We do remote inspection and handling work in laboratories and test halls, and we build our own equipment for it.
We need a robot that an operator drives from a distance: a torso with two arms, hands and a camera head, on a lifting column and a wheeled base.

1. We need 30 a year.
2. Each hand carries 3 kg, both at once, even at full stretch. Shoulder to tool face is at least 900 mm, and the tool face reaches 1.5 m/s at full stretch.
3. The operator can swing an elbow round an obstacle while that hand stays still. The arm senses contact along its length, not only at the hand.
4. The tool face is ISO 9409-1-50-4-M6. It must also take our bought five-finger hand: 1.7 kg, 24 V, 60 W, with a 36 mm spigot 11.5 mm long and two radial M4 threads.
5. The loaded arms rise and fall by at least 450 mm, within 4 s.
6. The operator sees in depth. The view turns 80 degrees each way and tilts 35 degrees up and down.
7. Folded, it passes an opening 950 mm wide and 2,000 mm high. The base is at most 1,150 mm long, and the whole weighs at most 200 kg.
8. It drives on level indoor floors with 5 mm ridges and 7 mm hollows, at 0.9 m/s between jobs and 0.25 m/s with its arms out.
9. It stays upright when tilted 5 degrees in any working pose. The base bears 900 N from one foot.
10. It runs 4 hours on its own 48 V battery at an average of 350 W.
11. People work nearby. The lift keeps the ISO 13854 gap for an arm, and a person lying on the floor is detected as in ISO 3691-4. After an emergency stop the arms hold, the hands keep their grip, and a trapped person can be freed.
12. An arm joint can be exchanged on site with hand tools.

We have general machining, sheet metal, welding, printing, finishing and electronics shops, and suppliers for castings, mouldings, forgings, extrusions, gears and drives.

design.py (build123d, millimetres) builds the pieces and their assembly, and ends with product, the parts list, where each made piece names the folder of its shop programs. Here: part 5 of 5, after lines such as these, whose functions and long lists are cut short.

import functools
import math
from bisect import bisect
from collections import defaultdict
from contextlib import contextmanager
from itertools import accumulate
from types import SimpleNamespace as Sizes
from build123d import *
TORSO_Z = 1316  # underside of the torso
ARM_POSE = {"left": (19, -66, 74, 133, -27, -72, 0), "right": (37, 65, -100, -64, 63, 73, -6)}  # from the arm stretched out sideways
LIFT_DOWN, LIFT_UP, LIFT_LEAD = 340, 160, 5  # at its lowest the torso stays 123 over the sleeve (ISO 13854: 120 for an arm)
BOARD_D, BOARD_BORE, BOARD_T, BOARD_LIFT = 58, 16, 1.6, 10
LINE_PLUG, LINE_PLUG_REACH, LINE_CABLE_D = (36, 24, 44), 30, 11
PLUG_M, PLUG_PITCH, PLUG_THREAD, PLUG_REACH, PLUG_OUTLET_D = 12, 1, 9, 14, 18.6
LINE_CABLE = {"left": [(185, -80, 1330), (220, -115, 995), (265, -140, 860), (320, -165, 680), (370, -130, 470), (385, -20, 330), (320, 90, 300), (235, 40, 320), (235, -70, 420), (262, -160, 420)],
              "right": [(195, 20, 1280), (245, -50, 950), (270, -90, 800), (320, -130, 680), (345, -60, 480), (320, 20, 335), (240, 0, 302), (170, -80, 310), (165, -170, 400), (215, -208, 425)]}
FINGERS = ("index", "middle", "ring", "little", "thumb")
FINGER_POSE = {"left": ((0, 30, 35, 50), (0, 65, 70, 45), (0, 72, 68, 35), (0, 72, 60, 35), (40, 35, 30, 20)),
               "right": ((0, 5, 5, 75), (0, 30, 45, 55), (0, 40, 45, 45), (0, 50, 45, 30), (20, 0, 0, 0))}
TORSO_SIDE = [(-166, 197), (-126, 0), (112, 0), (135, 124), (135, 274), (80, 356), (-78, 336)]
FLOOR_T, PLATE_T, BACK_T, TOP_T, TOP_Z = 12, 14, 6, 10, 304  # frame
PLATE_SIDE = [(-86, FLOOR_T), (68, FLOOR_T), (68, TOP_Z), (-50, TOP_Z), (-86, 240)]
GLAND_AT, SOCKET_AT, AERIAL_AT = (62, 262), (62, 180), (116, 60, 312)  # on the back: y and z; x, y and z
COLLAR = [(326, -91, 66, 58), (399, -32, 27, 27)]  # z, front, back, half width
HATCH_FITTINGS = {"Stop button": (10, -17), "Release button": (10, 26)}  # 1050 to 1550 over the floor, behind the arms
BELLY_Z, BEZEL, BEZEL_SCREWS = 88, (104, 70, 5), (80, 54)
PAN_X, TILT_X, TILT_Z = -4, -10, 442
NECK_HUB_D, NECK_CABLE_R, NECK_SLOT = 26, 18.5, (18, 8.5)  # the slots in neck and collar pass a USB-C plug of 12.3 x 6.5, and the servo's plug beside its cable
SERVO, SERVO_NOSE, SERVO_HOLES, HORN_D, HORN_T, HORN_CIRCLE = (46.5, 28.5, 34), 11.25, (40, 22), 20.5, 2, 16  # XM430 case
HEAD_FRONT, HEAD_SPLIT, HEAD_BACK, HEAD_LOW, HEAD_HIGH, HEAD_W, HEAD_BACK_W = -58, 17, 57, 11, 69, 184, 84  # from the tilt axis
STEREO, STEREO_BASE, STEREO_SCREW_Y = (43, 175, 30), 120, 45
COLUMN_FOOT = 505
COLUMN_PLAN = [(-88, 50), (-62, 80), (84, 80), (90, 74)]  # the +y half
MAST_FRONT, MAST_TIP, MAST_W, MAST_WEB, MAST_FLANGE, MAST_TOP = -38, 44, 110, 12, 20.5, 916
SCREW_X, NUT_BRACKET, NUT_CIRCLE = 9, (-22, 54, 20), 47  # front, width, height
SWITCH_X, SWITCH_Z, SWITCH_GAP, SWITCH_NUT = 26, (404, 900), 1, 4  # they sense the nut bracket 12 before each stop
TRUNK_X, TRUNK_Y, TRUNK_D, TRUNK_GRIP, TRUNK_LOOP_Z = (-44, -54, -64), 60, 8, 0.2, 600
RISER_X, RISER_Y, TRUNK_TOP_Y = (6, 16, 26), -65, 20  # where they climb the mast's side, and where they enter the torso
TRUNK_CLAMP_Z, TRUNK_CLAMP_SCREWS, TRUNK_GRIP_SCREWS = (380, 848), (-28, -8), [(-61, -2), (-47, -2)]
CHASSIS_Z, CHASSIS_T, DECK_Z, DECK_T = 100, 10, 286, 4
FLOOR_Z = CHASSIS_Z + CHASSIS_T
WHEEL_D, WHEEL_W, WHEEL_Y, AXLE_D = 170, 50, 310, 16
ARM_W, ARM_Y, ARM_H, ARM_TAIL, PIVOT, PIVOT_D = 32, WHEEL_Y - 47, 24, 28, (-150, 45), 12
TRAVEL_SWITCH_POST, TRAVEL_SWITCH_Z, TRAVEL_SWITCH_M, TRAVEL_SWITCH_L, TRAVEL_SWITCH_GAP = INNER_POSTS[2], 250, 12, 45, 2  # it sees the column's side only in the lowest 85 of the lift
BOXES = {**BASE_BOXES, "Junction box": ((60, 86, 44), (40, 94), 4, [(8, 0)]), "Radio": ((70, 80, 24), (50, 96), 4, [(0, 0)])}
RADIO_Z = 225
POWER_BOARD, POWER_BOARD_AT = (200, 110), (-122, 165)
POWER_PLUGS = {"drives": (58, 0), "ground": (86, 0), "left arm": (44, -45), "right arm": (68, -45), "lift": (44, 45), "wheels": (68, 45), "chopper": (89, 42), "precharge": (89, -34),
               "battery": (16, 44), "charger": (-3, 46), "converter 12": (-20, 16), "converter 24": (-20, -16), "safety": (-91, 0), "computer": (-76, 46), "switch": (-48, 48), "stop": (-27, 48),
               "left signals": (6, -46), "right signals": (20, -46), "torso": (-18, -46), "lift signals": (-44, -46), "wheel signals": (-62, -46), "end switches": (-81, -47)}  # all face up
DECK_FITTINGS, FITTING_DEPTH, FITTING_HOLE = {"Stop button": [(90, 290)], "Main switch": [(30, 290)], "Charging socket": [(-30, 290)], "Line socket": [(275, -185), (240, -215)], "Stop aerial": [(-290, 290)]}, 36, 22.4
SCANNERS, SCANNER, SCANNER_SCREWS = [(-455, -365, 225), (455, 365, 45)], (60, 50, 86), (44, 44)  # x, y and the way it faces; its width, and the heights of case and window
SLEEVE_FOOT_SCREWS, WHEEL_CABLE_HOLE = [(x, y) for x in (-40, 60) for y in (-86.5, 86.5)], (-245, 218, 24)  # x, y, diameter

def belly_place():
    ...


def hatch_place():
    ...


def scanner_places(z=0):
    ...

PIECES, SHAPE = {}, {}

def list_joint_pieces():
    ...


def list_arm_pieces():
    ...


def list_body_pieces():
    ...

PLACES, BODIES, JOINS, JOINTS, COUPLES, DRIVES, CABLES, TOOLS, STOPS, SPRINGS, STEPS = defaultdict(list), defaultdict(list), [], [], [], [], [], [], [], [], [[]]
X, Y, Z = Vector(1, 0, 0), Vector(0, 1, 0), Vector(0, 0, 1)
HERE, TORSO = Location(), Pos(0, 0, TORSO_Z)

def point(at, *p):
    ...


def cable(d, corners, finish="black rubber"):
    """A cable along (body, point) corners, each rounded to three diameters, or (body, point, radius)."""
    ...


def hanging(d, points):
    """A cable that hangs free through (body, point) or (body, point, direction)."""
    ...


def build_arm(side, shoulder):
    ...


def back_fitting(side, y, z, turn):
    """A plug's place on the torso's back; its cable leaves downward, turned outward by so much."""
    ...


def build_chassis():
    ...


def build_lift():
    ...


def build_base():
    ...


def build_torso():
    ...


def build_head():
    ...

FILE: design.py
def power_plug(name):
    """Where a cable meets the power board."""
    return Vector(*POWER_BOARD_AT, FLOOR_Z + BOARD_LIFT + BOARD_T + 1) + POWER_PLUGS[name]


def box_top(name, x=0, y=0, which=0):
    size, _, _, places = BOXES[name]
    return Vector(x, y, size[2] + (FLOOR_T if name == "Junction box" else FLOOR_Z)) + places[which]


def over(start, end, level, *by):
    """Corners of a way that leaves start upright, crosses at one level by the given (x, y), and meets end upright."""
    return [start, *((x, y, level) for x, y, *_ in (start, *by, end)), end]


def lay_base_cables():
    def run(d, corners, finish="black rubber"):
        cable(d, [("base", p) for p in corners], finish)

    def battery(y, z):
        return box_top("Battery", -BOXES["Battery"][0][0] / 2, y) - Z * z
    front, back, side, under_deck = COLUMN_PLAN[0][0] - 34, COLUMN_PLAN[-1][0] + 22, COLUMN_PLAN[1][1] + 15, DECK_Z + DECK_T - FITTING_DEPTH
    # Battery plus goes through both contactors to the board; its minus and the control feed go straight there.
    for d, start, end, finish in ((10, battery(140, 55), box_top("Contactor", 0, -10), "red plastic"), (10, battery(105, 20), power_plug("ground"), "black rubber"), (6, battery(125, 8), power_plug("battery"), "red plastic")):
        run(d, [start, (end.X, end.Y, start.Z), end], finish)
    run(10, over(box_top("Contactor", 0, 10), box_top("Contactor", 0, -10, 1), 202), "red plastic")
    run(10, over(box_top("Contactor", 0, 10, 1), power_plug("drives"), 215), "red plastic")
    run(3, over(power_plug("precharge"), box_top("Contactor", -10, -10, 1), 182), "red plastic")
    for k in range(2):
        run(4, over(box_top("Safety controller", 30, 20 + 8 * k), box_top("Contactor", 14, 0, k), 240 - 6 * k))
    for d, plug, box, level, by in ((9, "safety", box_top("Safety controller", 20, -7), 190, ()), (6, "computer", box_top("Computer", 8, 85), 205, ()),
                                    (6, "converter 24", box_top("Converter 24 V", -40), 175, [(front, -side - 20)]), (6, "converter 12", box_top("Converter 12 V", -40), 185, [(front - 8, -side - 25)]),
                                    (6, "lift", box_top("Lift drive", 45, 10), 200, [(front - 11, side)]), (4, "lift signals", box_top("Lift drive", 45, -10), 165, ()),
                                    (7, "wheels", box_top("Wheel drive", 45, 10), 225, ()), (4, "wheel signals", box_top("Wheel drive", 45, -10), 195, ()),
                                    (5, "chopper", box_top("Brake chopper", -45), 228, [(back, side + 15), (back, -side - 70)])):
        run(d, over(power_plug(plug), box, level, *by))
    for name, fitting, d, level in (("stop", "Stop button", 4, 195), ("switch", "Main switch", 4, 205), ("charger", "Charging socket", 6, 225)):
        run(d, over(power_plug(name), (*DECK_FITTINGS[fitting][0], under_deck), level))
    for k, place in enumerate(DECK_FITTINGS["Line socket"]):
        run(6, over((*place, under_deck), box_top("Computer", 20 * k - 12, -85), 212 + 20 * k, (-150, place[1])), "blue plastic")
    # The safety controller has leads of its own from both scanners, its aerial, the release battery, the travel switch, the chopper's cut-out and both wheels' encoders.
    for k, (at, by) in enumerate(zip(scanner_places(FLOOR_Z + 7), ([(-378, -200), (-378, 100)], [(350, 240), (-250, 240)]))):
        run(5, [point(at, -SCANNER[0] / 2, 0, 0), *over(point(at, -SCANNER[0] - 10, 0, 0), box_top("Safety controller", 20 * k - 30), 245, *by)])
    run(5, over((*DECK_FITTINGS["Stop aerial"][0], under_deck), box_top("Safety controller", -30, 28), 215))
    run(4, over(box_top("Release battery", 10, -15), box_top("Safety controller", -42, 14), 210))
    tail = Vector(TRAVEL_SWITCH_POST[0], -COLUMN_PLAN[1][1] - TRAVEL_SWITCH_GAP - TRAVEL_SWITCH_L - 6, TRAVEL_SWITCH_Z)
    run(4, over(tail, box_top("Safety controller", 5, 28), TRAVEL_SWITCH_Z, (tail.X, -160), (-180, -160))[1:])
    run(3, over(box_top("Brake chopper", -45, 15), box_top("Safety controller", 40, -28), 262, (back + 6, -side - 70), (back + 6, side + 55)))
    for name, way in (("left", -1), ("right", 1)):
        x, y, z = WHEEL_CABLE_HOLE[0] + 5, way * (WHEEL_CABLE_HOLE[1] - 5), WHEEL_D / 2 - 9
        cable(3, [(f"{name} swing arm", (0, way * (ARM_Y - ARM_W / 2), z + 2)), (f"{name} swing arm", (0, y, z)), *(("base", p) for p in over((x, y, z), box_top("Safety controller", 0, way * 6 - 20), 218))])
    # Lift and wheel motors have three leads each: phases, brake, and encoder or Hall sensors.
    for d, shift in ((6, 0), (3, -5), (3.5, 5.3)):
        for name, way in (("left", -1), ("right", 1)):
            x, y, z = WHEEL_CABLE_HOLE[0] + shift, way * (WHEEL_CABLE_HOLE[1] + shift), WHEEL_D / 2 - 4
            cable(d, [(f"{name} swing arm", (shift, way * (ARM_Y - ARM_W / 2), z)), (f"{name} swing arm", (shift, y, z)),
                      *(("base", p) for p in over((x, y, z), box_top("Wheel drive", -45, way * 18 + shift), 205 - shift))])
        low, lane, drive = FLOOR_Z + 20 + shift, -COLUMN_PLAN[1][1], box_top("Lift drive", 20, BOXES["Lift drive"][0][1] / 2)
        run(d, [(SCREW_X + 30, 0, low), (MAST_TIP + 20, 0, low), (MAST_TIP + 20, lane, low), (drive.X, lane, low), (drive.X, drive.Y, low)])
    under_column = COLUMN_FOOT - LIFT_DOWN - 15
    for k, z in enumerate(SWITCH_Z):
        plug, y = power_plug("end switches") + X * (3 * k - 1.5), MAST_W / 2 + 18
        run(2.5, [(SWITCH_X, y - 8, z), (SWITCH_X, y, z), *over((SWITCH_X - 8 * k, y, under_column + 20), plug, under_column + 7 - 3 * k, (front, y))[1:]])
    # Three trunks climb the mast's side, hang in a loop that rolls with the lift, and end in the torso's junction box.
    # Each arm's trunk parts at the board into a power plug and a signal plug; it is drawn to the first
    for k, (name, x, riser) in enumerate(zip(("right arm", "left arm", "torso"), TRUNK_X, RISER_X)):
        top, radius, box = TRUNK_CLAMP_Z[1] + 34 + 10 * k, TRUNK_Y - 0.2, TORSO_Z + box_top("Junction box").Z
        climb = over(power_plug(name), (riser, RISER_Y, top), under_column, (x - 6, 0), (x - 6, RISER_Y - 12 - 10 * k))
        cable(TRUNK_D, [*(("base", p) for p in (*climb, (x, -TRUNK_Y, top))), ("base", (x, -TRUNK_Y, TRUNK_LOOP_Z), radius), ("torso", (x, TRUNK_Y, TRUNK_LOOP_Z), radius),
                        *(("torso", p) for p in ((x, TRUNK_Y, TORSO_Z - 280), *over((x, TRUNK_TOP_Y, TORSO_Z - 60), (x + 48, TRUNK_TOP_Y + 18, box), box + 28)))])


def lay_torso_cables():
    def run(d, *corners):
        cable(d, [(body, point(TORSO, Vector(p))) for body, points in corners for p in points])
    back, radio_x, radio_half = TORSO_SIDE[3][0] + 1, PLATE_SIDE[1][0] + BACK_T + BOXES["Radio"][0][2] / 2, BOXES["Radio"][0][0] / 2
    for side, way in (("left", -1), ("right", 1)):
        for (y, z), thread, x, y0 in ((GLAND_AT, PLUG_THREAD, back - 26, 30), (SOCKET_AT, PLUG_THREAD + 5, back - 32, 18)):
            run(5, ("torso", [box_top("Junction box", 20, way * y0), box_top("Junction box", 20, way * y0) + Z * 50, (x, way * y0, 106), (x, way * y, z), (back - thread, way * y, z)]))
        run(2, ("torso", over((radio_x, way * 30, RADIO_Z + radio_half), (AERIAL_AT[0], way * AERIAL_AT[1], AERIAL_AT[2] - 6), RADIO_Z + radio_half + 16)))
        outlet, socket = back_fitting(side, *SOCKET_AT, 0), (*DECK_FITTINGS["Line socket"][way > 0], DECK_Z + DECK_T + 30)
        hanging(LINE_CABLE_D, [("torso", point(outlet, LINE_PLUG[0] / 2, 0, LINE_PLUG_REACH), -Z), ("torso", LINE_CABLE[side][0]), *(("base", p) for p in LINE_CABLE[side][1:]), ("base", socket, -Z)])
    for x, y in HATCH_FITTINGS.values():
        end, box = point(hatch_place(), x, y, -FITTING_DEPTH), box_top("Junction box", 27)
        run(4, ("torso", [end, (box.X, end.Y, end.Z + 10), (box.X, end.Y, box.Z)]))
    run(4, ("torso", over(box_top("Junction box", 24), (radio_x, 0, RADIO_Z - radio_half), 85)))
    camera, down = [point(belly_place(), 0, 0, BEZEL[2] - 26 - s) for s in (0, 110)]
    run(4, ("torso", [camera, down, (down.X, 0, box_top("Junction box").Z)]))
    riser, x, eye = box_top("Junction box", 12), PAN_X + NECK_CABLE_R + 0.5, TILT_Z + (HEAD_LOW + HEAD_HIGH) / 2 + 1
    up = lambda y, z: [riser + Y * y, (riser.X, y, z)]
    run(3.5, ("torso", [*up(-1.5, TOP_Z + 30), (x, -1.5, COLLAR[1][0] - 25)]), ("neck", [(x, -1.5, TILT_Z)]), ("head", [(x, 0, eye), (TILT_X + HEAD_FRONT + 4 + STEREO[0], 0, eye)]))
    run(2.5, ("torso", [*up(2, TOP_Z + 30), (x, 2, COLLAR[1][0] - 25)]), ("neck", [(x, 2, TILT_Z - 20), (TILT_X + SERVO[1] / 2, 2, TILT_Z - 20)]))
    run(2.5, ("torso", [*up(6, TOP_Z + 25), (PAN_X + SERVO_NOSE, 6, TOP_Z + 25)]))


def build():
    BODIES["base"] = []
    list_joint_pieces()
    list_arm_pieces()
    list_body_pieces()
    build_chassis()
    build_lift()
    build_base()
    for side, shoulder in build_torso().items():
        build_arm(side, shoulder)
    build_head()
    lay_base_cables()
    lay_torso_cables()


def copies(kind):
    return [at * SHAPE[kind] for at in PLACES[kind]]


if __name__ == "__main__":
    build()
    assembly = Compound(children=[
        *copies("Hub ring 25"),  # Hub ring 25
        *copies("Output flange 25"),  # Output flange 25
        *copies("Retaining ring 25"),  # Retaining ring 25
        *copies("Output housing 25"),  # Output housing 25
        *copies("Torque spring 25"),  # Torque spring 25
        *copies("Flexspline clamp 25"),  # Flexspline clamp 25
        *copies("Motor housing 25"),  # Motor housing 25
        *copies("Brake housing 25"),  # Brake housing 25
        *copies("Cable tube 25"),  # Cable tube 25
        *copies("Motor shaft 25"),  # Motor shaft 25
        *copies("Inner race 25"),  # Inner race 25
        *copies("Outer race 25"),  # Outer race 25
        *copies("Circular spline 25"),  # Circular spline 25
        *copies("Flexspline 25"),  # Flexspline 25
        *copies("Wave generator 25"),  # Wave generator 25
        *copies("Stator 25"),  # Stator 25
        *copies("Rotor 25"),  # Rotor 25
        *copies("Brake 25"),  # Brake 25
        *copies("Brake disc 25"),  # Brake disc 25
        *copies("Friction shim 25"),  # Friction shim 25
        *copies("Gauge ring 25"),  # Gauge ring 25
        *copies("Hub ring 20"),  # Hub ring 20
        *copies("Output flange 20"),  # Output flange 20
        *copies("Retaining ring 20"),  # Retaining ring 20
        *copies("Output housing 20"),  # Output housing 20
        *copies("Torque spring 20"),  # Torque spring 20
        *copies("Flexspline clamp 20"),  # Flexspline clamp 20
        *copies("Motor housing 20"),  # Motor housing 20
        *copies("Brake housing 20"),  # Brake housing 20
        *copies("Cable tube 20"),  # Cable tube 20
        *copies("Motor shaft 20"),  # Motor shaft 20
        *copies("Inner race 20"),  # Inner race 20
        *copies("Outer race 20"),  # Outer race 20
        *copies("Circular spline 20"),  # Circular spline 20
        *copies("Flexspline 20"),  # Flexspline 20
        *copies("Wave generator 20"),  # Wave generator 20
        *copies("Stator 20"),  # Stator 20
        *copies("Rotor 20"),  # Rotor 20
        *copies("Brake 20"),  # Brake 20
        *copies("Brake disc 20"),  # Brake disc 20
        *copies("Friction shim 20"),  # Friction shim 20
        *copies("Gauge ring 20"),  # Gauge ring 20
        *copies("Hub ring 17"),  # Hub ring 17
        *copies("Output flange 17"),  # Output flange 17
        *copies("Retaining ring 17"),  # Retaining ring 17
        *copies("Output housing 17"),  # Output housing 17
        *copies("Torque spring 17"),  # Torque spring 17
        *copies("Flexspline clamp 17"),  # Flexspline clamp 17
        *copies("Motor housing 17"),  # Motor housing 17
        *copies("Brake housing 17"),  # Brake housing 17
        *copies("Cable tube 17"),  # Cable tube 17
        *copies("Motor shaft 17"),  # Motor shaft 17
        *copies("Inner race 17"),  # Inner race 17
        *copies("Outer race 17"),  # Outer race 17
        *copies("Circular spline 17"),  # Circular spline 17
        *copies("Flexspline 17"),  # Flexspline 17
        *copies("Wave generator 17"),  # Wave generator 17
        *copies("Stator 17"),  # Stator 17
        *copies("Rotor 17"),  # Rotor 17
        *copies("Brake 17"),  # Brake 17
        *copies("Brake disc 17"),  # Brake disc 17
        *copies("Friction shim 17"),  # Friction shim 17
        *copies("Gauge ring 17"),  # Gauge ring 17
        *copies("Grommet 12"),  # Grommet 12
        *copies("Grommet 24"),  # Grommet 24
        *copies("Rear cap 20"),  # Rear cap 20
        *copies("Rear cap 17"),  # Rear cap 17
        *copies("Drive board"),  # Drive board
        *copies("Head board"),  # Head board
        *copies("Head stacker"),  # Head stacker
        *copies("Bearing inner ring"),  # Bearing inner ring
        *copies("Rear bearing inner ring"),  # Rear bearing inner ring
        *copies("Top bearing inner ring"),  # Top bearing inner ring
        *copies("Bearing outer ring"),  # Bearing outer ring
        *copies("Rear bearing outer ring"),  # Rear bearing outer ring
        *copies("Top bearing outer ring"),  # Top bearing outer ring
        *copies("Wave spring"),  # Wave spring
        *copies("Circlip 17"),  # Circlip 17
        *copies("Tube bush"),  # Tube bush
        *copies("Joint plug"),  # Joint plug
        *copies("Lip seal"),  # Lip seal
        *copies("Tip seal"),  # Tip seal
        *copies("Lead potting"),  # Lead potting
        *copies("Motor encoder ring"),  # Motor encoder ring
        *copies("Output encoder ring"),  # Output encoder ring
        *copies("Spacer"),  # Spacer
        *copies("Link 1 frame"),  # Link 1 frame
        *copies("Link 1 shell A"),  # Link 1 shell A
        *copies("Link 1 shell B"),  # Link 1 shell B
        *copies("Link 2 frame"),  # Link 2 frame
        *copies("Link 2 shell A"),  # Link 2 shell A
        *copies("Link 2 shell B"),  # Link 2 shell B
        *copies("Link 3 frame"),  # Link 3 frame
        *copies("Link 3 shell A"),  # Link 3 shell A
        *copies("Link 3 shell B"),  # Link 3 shell B
        *copies("Link 4 frame"),  # Link 4 frame
        *copies("Link 4 shell A"),  # Link 4 shell A
        *copies("Link 4 shell B"),  # Link 4 shell B
        *copies("Link 5 frame"),  # Link 5 frame
        *copies("Link 5 shell A"),  # Link 5 shell A
        *copies("Link 5 shell B"),  # Link 5 shell B
        *copies("Link 6 frame"),  # Link 6 frame
        *copies("Link 6 shell A"),  # Link 6 shell A
        *copies("Link 6 shell B"),  # Link 6 shell B
        *copies("Link 7 shell"),  # Link 7 shell
        *copies("Link 3 clip"),  # Link 3 clip
        *copies("Link 5 clip"),  # Link 5 clip
        *copies("Tool flange"),  # Tool flange
        *copies("Hand adapter"),  # Hand adapter
        *copies("Cable plug"),  # Cable plug
        *copies("Cable tie"),  # Cable tie
        *copies("Palm left"),  # Palm left
        *copies("Palm right"),  # Palm right
        *copies("Knuckle"),  # Knuckle
        *copies("First phalanx"),  # First phalanx
        *copies("Second phalanx"),  # Second phalanx
        *copies("Last phalanx"),  # Last phalanx
        *copies("Finger pad"),  # Finger pad
        *copies("Torso shell left"),  # Torso shell left
        *copies("Torso shell right"),  # Torso shell right
        *copies("Torso inset"),  # Torso inset
        *copies("Torso hatch"),  # Torso hatch
        *copies("Collar"),  # Collar
        *copies("Belly bezel"),  # Belly bezel
        *copies("Neck"),  # Neck
        *copies("Head shell"),  # Head shell
        *copies("Head back"),  # Head back
        *copies("Face plate"),  # Face plate
        *copies("Sleeve rim"),  # Sleeve rim
        *copies("Sleeve foot"),  # Sleeve foot
        *copies("Trunk clamp"),  # Trunk clamp
        *copies("Trunk grip"),  # Trunk grip
        *copies("Torso floor"),  # Torso floor
        *copies("Shoulder plate"),  # Shoulder plate

        *copies("Back plate"),  # Back plate
        *copies("Top plate"),  # Top plate
        *copies("Motor shelf"),  # Motor shelf
        *copies("Bearing shelf"),  # Bearing shelf
        *copies("Mast cap"),  # Mast cap
        *copies("Carriage"),  # Carriage
        *copies("Nut bracket"),  # Nut bracket
        *copies("Axle block"),  # Axle block
        *copies("Pivot block"),  # Pivot block
        *copies("Post"),  # Post
        *copies("Inner post"),  # Inner post
        *copies("Wheel spring"),  # Wheel spring
        *copies("Pivot bush"),  # Pivot bush
        *copies("Column"),  # Column
        *copies("Mast"),  # Mast
        *copies("Chassis"),  # Chassis
        *copies("Sleeve front"),  # Sleeve front
        *copies("Sleeve back"),  # Sleeve back
        *copies("Skirt"),  # Skirt
        *copies("Deck"),  # Deck
        *copies("Power board"),  # Power board
        *copies("Pan servo"),  # Pan servo
        *copies("Pan horn"),  # Pan horn
        *copies("Tilt servo"),  # Tilt servo
        *copies("Tilt horn"),  # Tilt horn
        *copies("Stereo camera"),  # Stereo camera
        *copies("Belly camera"),  # Belly camera
        *copies("Aerial"),  # Aerial
        *copies("Insert M6"),  # Insert M6
        *copies("Line plug"),  # Line plug
        *copies("Plug nut"),  # Plug nut
        *copies("Rail"),  # Rail
        *copies("Rail block"),  # Rail block
        *copies("Lift motor"),  # Lift motor
        *copies("Lift motor shaft"),  # Lift motor shaft
        *copies("Coupling"),  # Coupling
        *copies("Ball screw"),  # Ball screw
        *copies("Lock nut"),  # Lock nut
        *copies("Ball nut"),  # Ball nut
        *copies("Screw support"),  # Screw support
        *copies("Screw support ring"),  # Screw support ring
        *copies("Buffer"),  # Buffer
        *copies("End switch"),  # End switch
        *copies("Switch nut"),  # Switch nut
        *copies("Travel switch"),  # Travel switch
        *copies("Travel switch nut"),  # Travel switch nut
        *copies("Hub motor stator"),  # Hub motor stator
        *copies("Hub motor wheel"),  # Hub motor wheel
        *copies("Castor stem"),  # Castor stem
        *copies("Castor fork"),  # Castor fork
        *copies("Castor wheel"),  # Castor wheel
        *copies("Battery"),  # Battery
        *copies("Computer"),  # Computer
        *copies("Contactor"),  # Contactor
        *copies("Safety controller"),  # Safety controller
        *copies("Release battery"),  # Release battery
        *copies("Brake chopper"),  # Brake chopper
        *copies("Converter 24 V"),  # Converter 24 V
        *copies("Converter 12 V"),  # Converter 12 V
        *copies("Lift drive"),  # Lift drive
        *copies("Wheel drive"),  # Wheel drive
        *copies("Junction box"),  # Junction box
        *copies("Radio"),  # Radio
        *copies("Stop button"),  # Stop button
        *copies("Main switch"),  # Main switch
        *copies("Release button"),  # Release button
        *copies("Charging socket"),  # Charging socket
        *copies("Line socket"),  # Line socket
        *copies("Stop aerial"),  # Stop aerial
        *copies("Scanner"),  # Scanner
        *copies("Fitting nut"),  # Fitting nut
        *copies("Button screw M4x10"),  # Button screw M4x10
        *copies("Button screw M4x25"),  # Button screw M4x25
        *copies("Button screw M6x16"),  # Button screw M6x16
        *copies("Countersunk screw M4x30"),  # Countersunk screw M4x30
        *copies("Countersunk screw M6x16"),  # Countersunk screw M6x16
        *copies("Dowel 4x16"),  # Dowel 4x16
        *copies("Dowel 4x20"),  # Dowel 4x20
        *copies("Dowel 4x24"),  # Dowel 4x24
        *copies("Dowel 6x16"),  # Dowel 6x16
        *copies("Dowel 12x55"),  # Dowel 12x55
        *copies("Diamond pin"),  # Diamond pin
        *copies("Screw M2x4"),  # Screw M2x4
        *copies("Screw M2x5"),  # Screw M2x5
        *copies("Screw M2.5x8"),  # Screw M2.5x8
        *copies("Screw M2.5x12"),  # Screw M2.5x12
        *copies("Screw M2.5x16"),  # Screw M2.5x16
        *copies("Screw M3x6"),  # Screw M3x6
        *copies("Screw M3x8"),  # Screw M3x8
        *copies("Screw M3x10"),  # Screw M3x10
        *copies("Screw M3x12"),  # Screw M3x12
        *copies("Screw M3x20"),  # Screw M3x20
        *copies("Screw M3x50"),  # Screw M3x50
        *copies("Screw M3x60"),  # Screw M3x60
        *copies("Screw M4x8"),  # Screw M4x8
        *copies("Screw M4x10"),  # Screw M4x10
        *copies("Screw M4x12"),  # Screw M4x12
        *copies("Screw M4x16"),  # Screw M4x16
        *copies("Screw M4x18"),  # Screw M4x18
        *copies("Screw M4x20"),  # Screw M4x20
        *copies("Screw M4x25"),  # Screw M4x25
        *copies("Screw M4x35"),  # Screw M4x35
        *copies("Screw M4x50"),  # Screw M4x50
        *copies("Screw M4x70"),  # Screw M4x70
        *copies("Screw M5x16"),  # Screw M5x16
        *copies("Screw M5x20"),  # Screw M5x20
        *copies("Screw M5x25"),  # Screw M5x25
        *copies("Screw M5x30"),  # Screw M5x30
        *copies("Screw M5x35"),  # Screw M5x35
        *copies("Screw M5x40"),  # Screw M5x40
        *copies("Screw M5x55"),  # Screw M5x55
        *copies("Screw M5x75"),  # Screw M5x75
        *copies("Screw M6x12"),  # Screw M6x12
        *copies("Screw M6x20"),  # Screw M6x20
        *copies("Screw M6x25"),  # Screw M6x25
        *copies("Screw M6x35"),  # Screw M6x35
        *copies("Screw M6x45"),  # Screw M6x45
        *copies("Screw M6x70"),  # Screw M6x70
        *copies("Screw M8x10"),  # Screw M8x10
        *copies("Screw M8x30"),  # Screw M8x30
        *copies("Set screw M2x6"),  # Set screw M2x6
        *copies("Set screw M2x8"),  # Set screw M2x8
        *copies("Set screw M8x10"),  # Set screw M8x10
        *copies("Tapping screw 2.9x8"),  # Tapping screw 2.9x8
        *copies("Tapping screw 2.9x9.5"),  # Tapping screw 2.9x9.5
        *copies("Tapping screw 2.9x13"),  # Tapping screw 2.9x13
        *copies("Tapping screw 2.9x19"),  # Tapping screw 2.9x19
    ])

    # Supply rails
    #   48 V drives, 100 A: battery and its fuse, two contactors in series, power board. Fuses: 30 A for each arm, 15 A for the lift drive, 25 A for the wheel drive and 15 A for the brake chopper.
    #     In the junction box each arm's 30 A parts into two branches with 15 A fuses, the rating of their plugs: A1 and A2, which take 14 A with both at rated torque and speed, and A3 to A7, which the drives limit to 15 A.
    #     A 1000 uF capacitor and the chopper lie on this rail, behind the contactors, and hold it under 60 V. The chopper's thermal cut-out ends in the safety controller, which then opens the contactors.
    #   48 V control, 30 A: battery, power board; the charger and both converters, which the key switch wakes.
    #   24 V, 12.5 A: converter; safety controller, scanners, contactor coils, the logic of the lift and wheel drives, and each hand (4 A fuse, third trunk, outer cable, two poles each way).
    #     Through the safety controller's contacts: each arm's boards and brakes (2 A fuse), the release line, and brakes and torque enable of lift and wheels.
    #     The release battery lies on the safety controller's feed, which a diode on the power board parts from this rail. If the rail fails, its signal contact makes the controller stop the robot;
    #     for half an hour it then feeds controller and scanners and, while the release button is held, the arms' boards and brakes.
    #   12 V, 12.5 A: converter; computer (7.5 A fuse), junction box with radio and cameras (3 A) and, through the safety controller's contacts, the head servos (3 A).
    # Each arm motor (14 A peak in its phases at most), its thermistor, brake and gauge ring has its lead to the joint plug, and so to the board of its own joint, which also reads both encoder rings.
    # The boards of an arm are chained by the bus; the last one has its terminating jumper closed. Lift and wheel motors go with brakes, encoder and Hall sensors to their bought drives.
    # Heat: a lifted brake is held at half voltage, so a joint at rest makes 3 W. Each board reads winding, bridges and gear (on the gauge ring); it lowers its current from 70 C at the gear, and stops on the brake at 80.
    # Speed: the safety controller reads both wheels' encoders, the travel switch and, over each arm's safety CAN, both encoders of every joint. It stops the base if that runs faster than the pose allows.
    # Stop: the buttons on torso and deck lie in series, in two channels; the operator's radio stop, with its aerial on the deck, and both scanners end in the same controller. It cuts the head at once and tells the computer,
    #   which slows all axes. After 0.4 s it opens both contactors and cuts the 24 V of every brake and gate driver. Arms, lift and wheels are then dead on their brakes; the hands stay powered, stand still and keep their grip.
    #   With the arms out, the base slows at only 0.05 g and may still roll at 0.1 m/s when its brakes fall in; the 1 J that it then carries can't tip it.
    # Nothing comes back when a button is pulled out: the key must be turned to reset, and both mirror contacts must show open. The first contactor then charges the rail through 22 ohms, and the second closes after it.
    # Release: the button's make and break contacts go only to the safety controller. If both change over while the robot stands stopped, it gives the arms 24 V and raises the release line while the button is held;
    #   the joints can then be moved at a creep, damped by the windings. A button that is down at the stop, or a crossed lead, is a fault and frees nothing. A board that loses its 48 V drops its brake.
    # With the key at push, the wheels' brakes are lifted.
    # The lift's end switches go by the power board to the computer, which lets the lift only creep in the last 12 mm.
    # The network between computer and junction box runs in the third trunk cable; its own plugs are left out
    # Every screw in metal is set with medium thread locker.
    reach = {"lift": -260, "head tilt": -30, "left A1": -30, "left A2": 12, "left A3": 10, "left A4": -55, "left A5": 25, "left A6": 25, "left A7": 30,
             "right A1": 10, "right A2": -10, "right A3": 10, "right A4": 15, "right A5": -20, "right A6": -20, "right A7": -30}

    def grip(first, second):
        return {f"{side} {finger} {k + 1}": 0 if angle is None else angle - pose[k] for side in ARM_POSE for finger, pose in zip(FINGERS[:4], FINGER_POSE[side]) for k, angle in ((1, first), (2, second))}
    product = {
        "name": "Dual-arm teleoperated torso on a lifting column",
        "yearly": 30,
        "pieces": {name: PIECES[name] for name in PLACES},
        "bodies": BODIES,
        "joins": JOINS,
        "joints": JOINTS,
        "stops": STOPS,
        "springs": SPRINGS,
        "couples": COUPLES,
        "drives": DRIVES,
        "tools": TOOLS,
        "cables": CABLES,
        "rolls": {"along": [1, 0, 0], "wheels": [["left wheel", "Hub motor wheel-1"], ["right wheel", "Hub motor wheel-2"], *([f"castor wheel {k}", f"Castor wheel-{k}"] for k in range(1, 5))]},
        "order": STEPS[0],
        "show": [
            {"move": {**reach, **grip(10, 10), "roll": -150}, "seconds": 2},
            {"move": grip(55, 45), "seconds": 0.7},
            {"move": {"lift": 120, "head tilt": 0, "head pan": 45, "left A4": -30, "right A4": -20, "left A7": -60, "right A7": 60}, "seconds": 2},
            {"move": {**{name: 0 for name in reach}, **grip(None, None), "head pan": 0, "roll": 0}, "seconds": 1.8},
        ],
        "spec": {"grams": 150000, "volts": 48, "watts": 350, "run_hours": 4, "mates": [["Tool flange-1", "PCD 50"]]},
    }
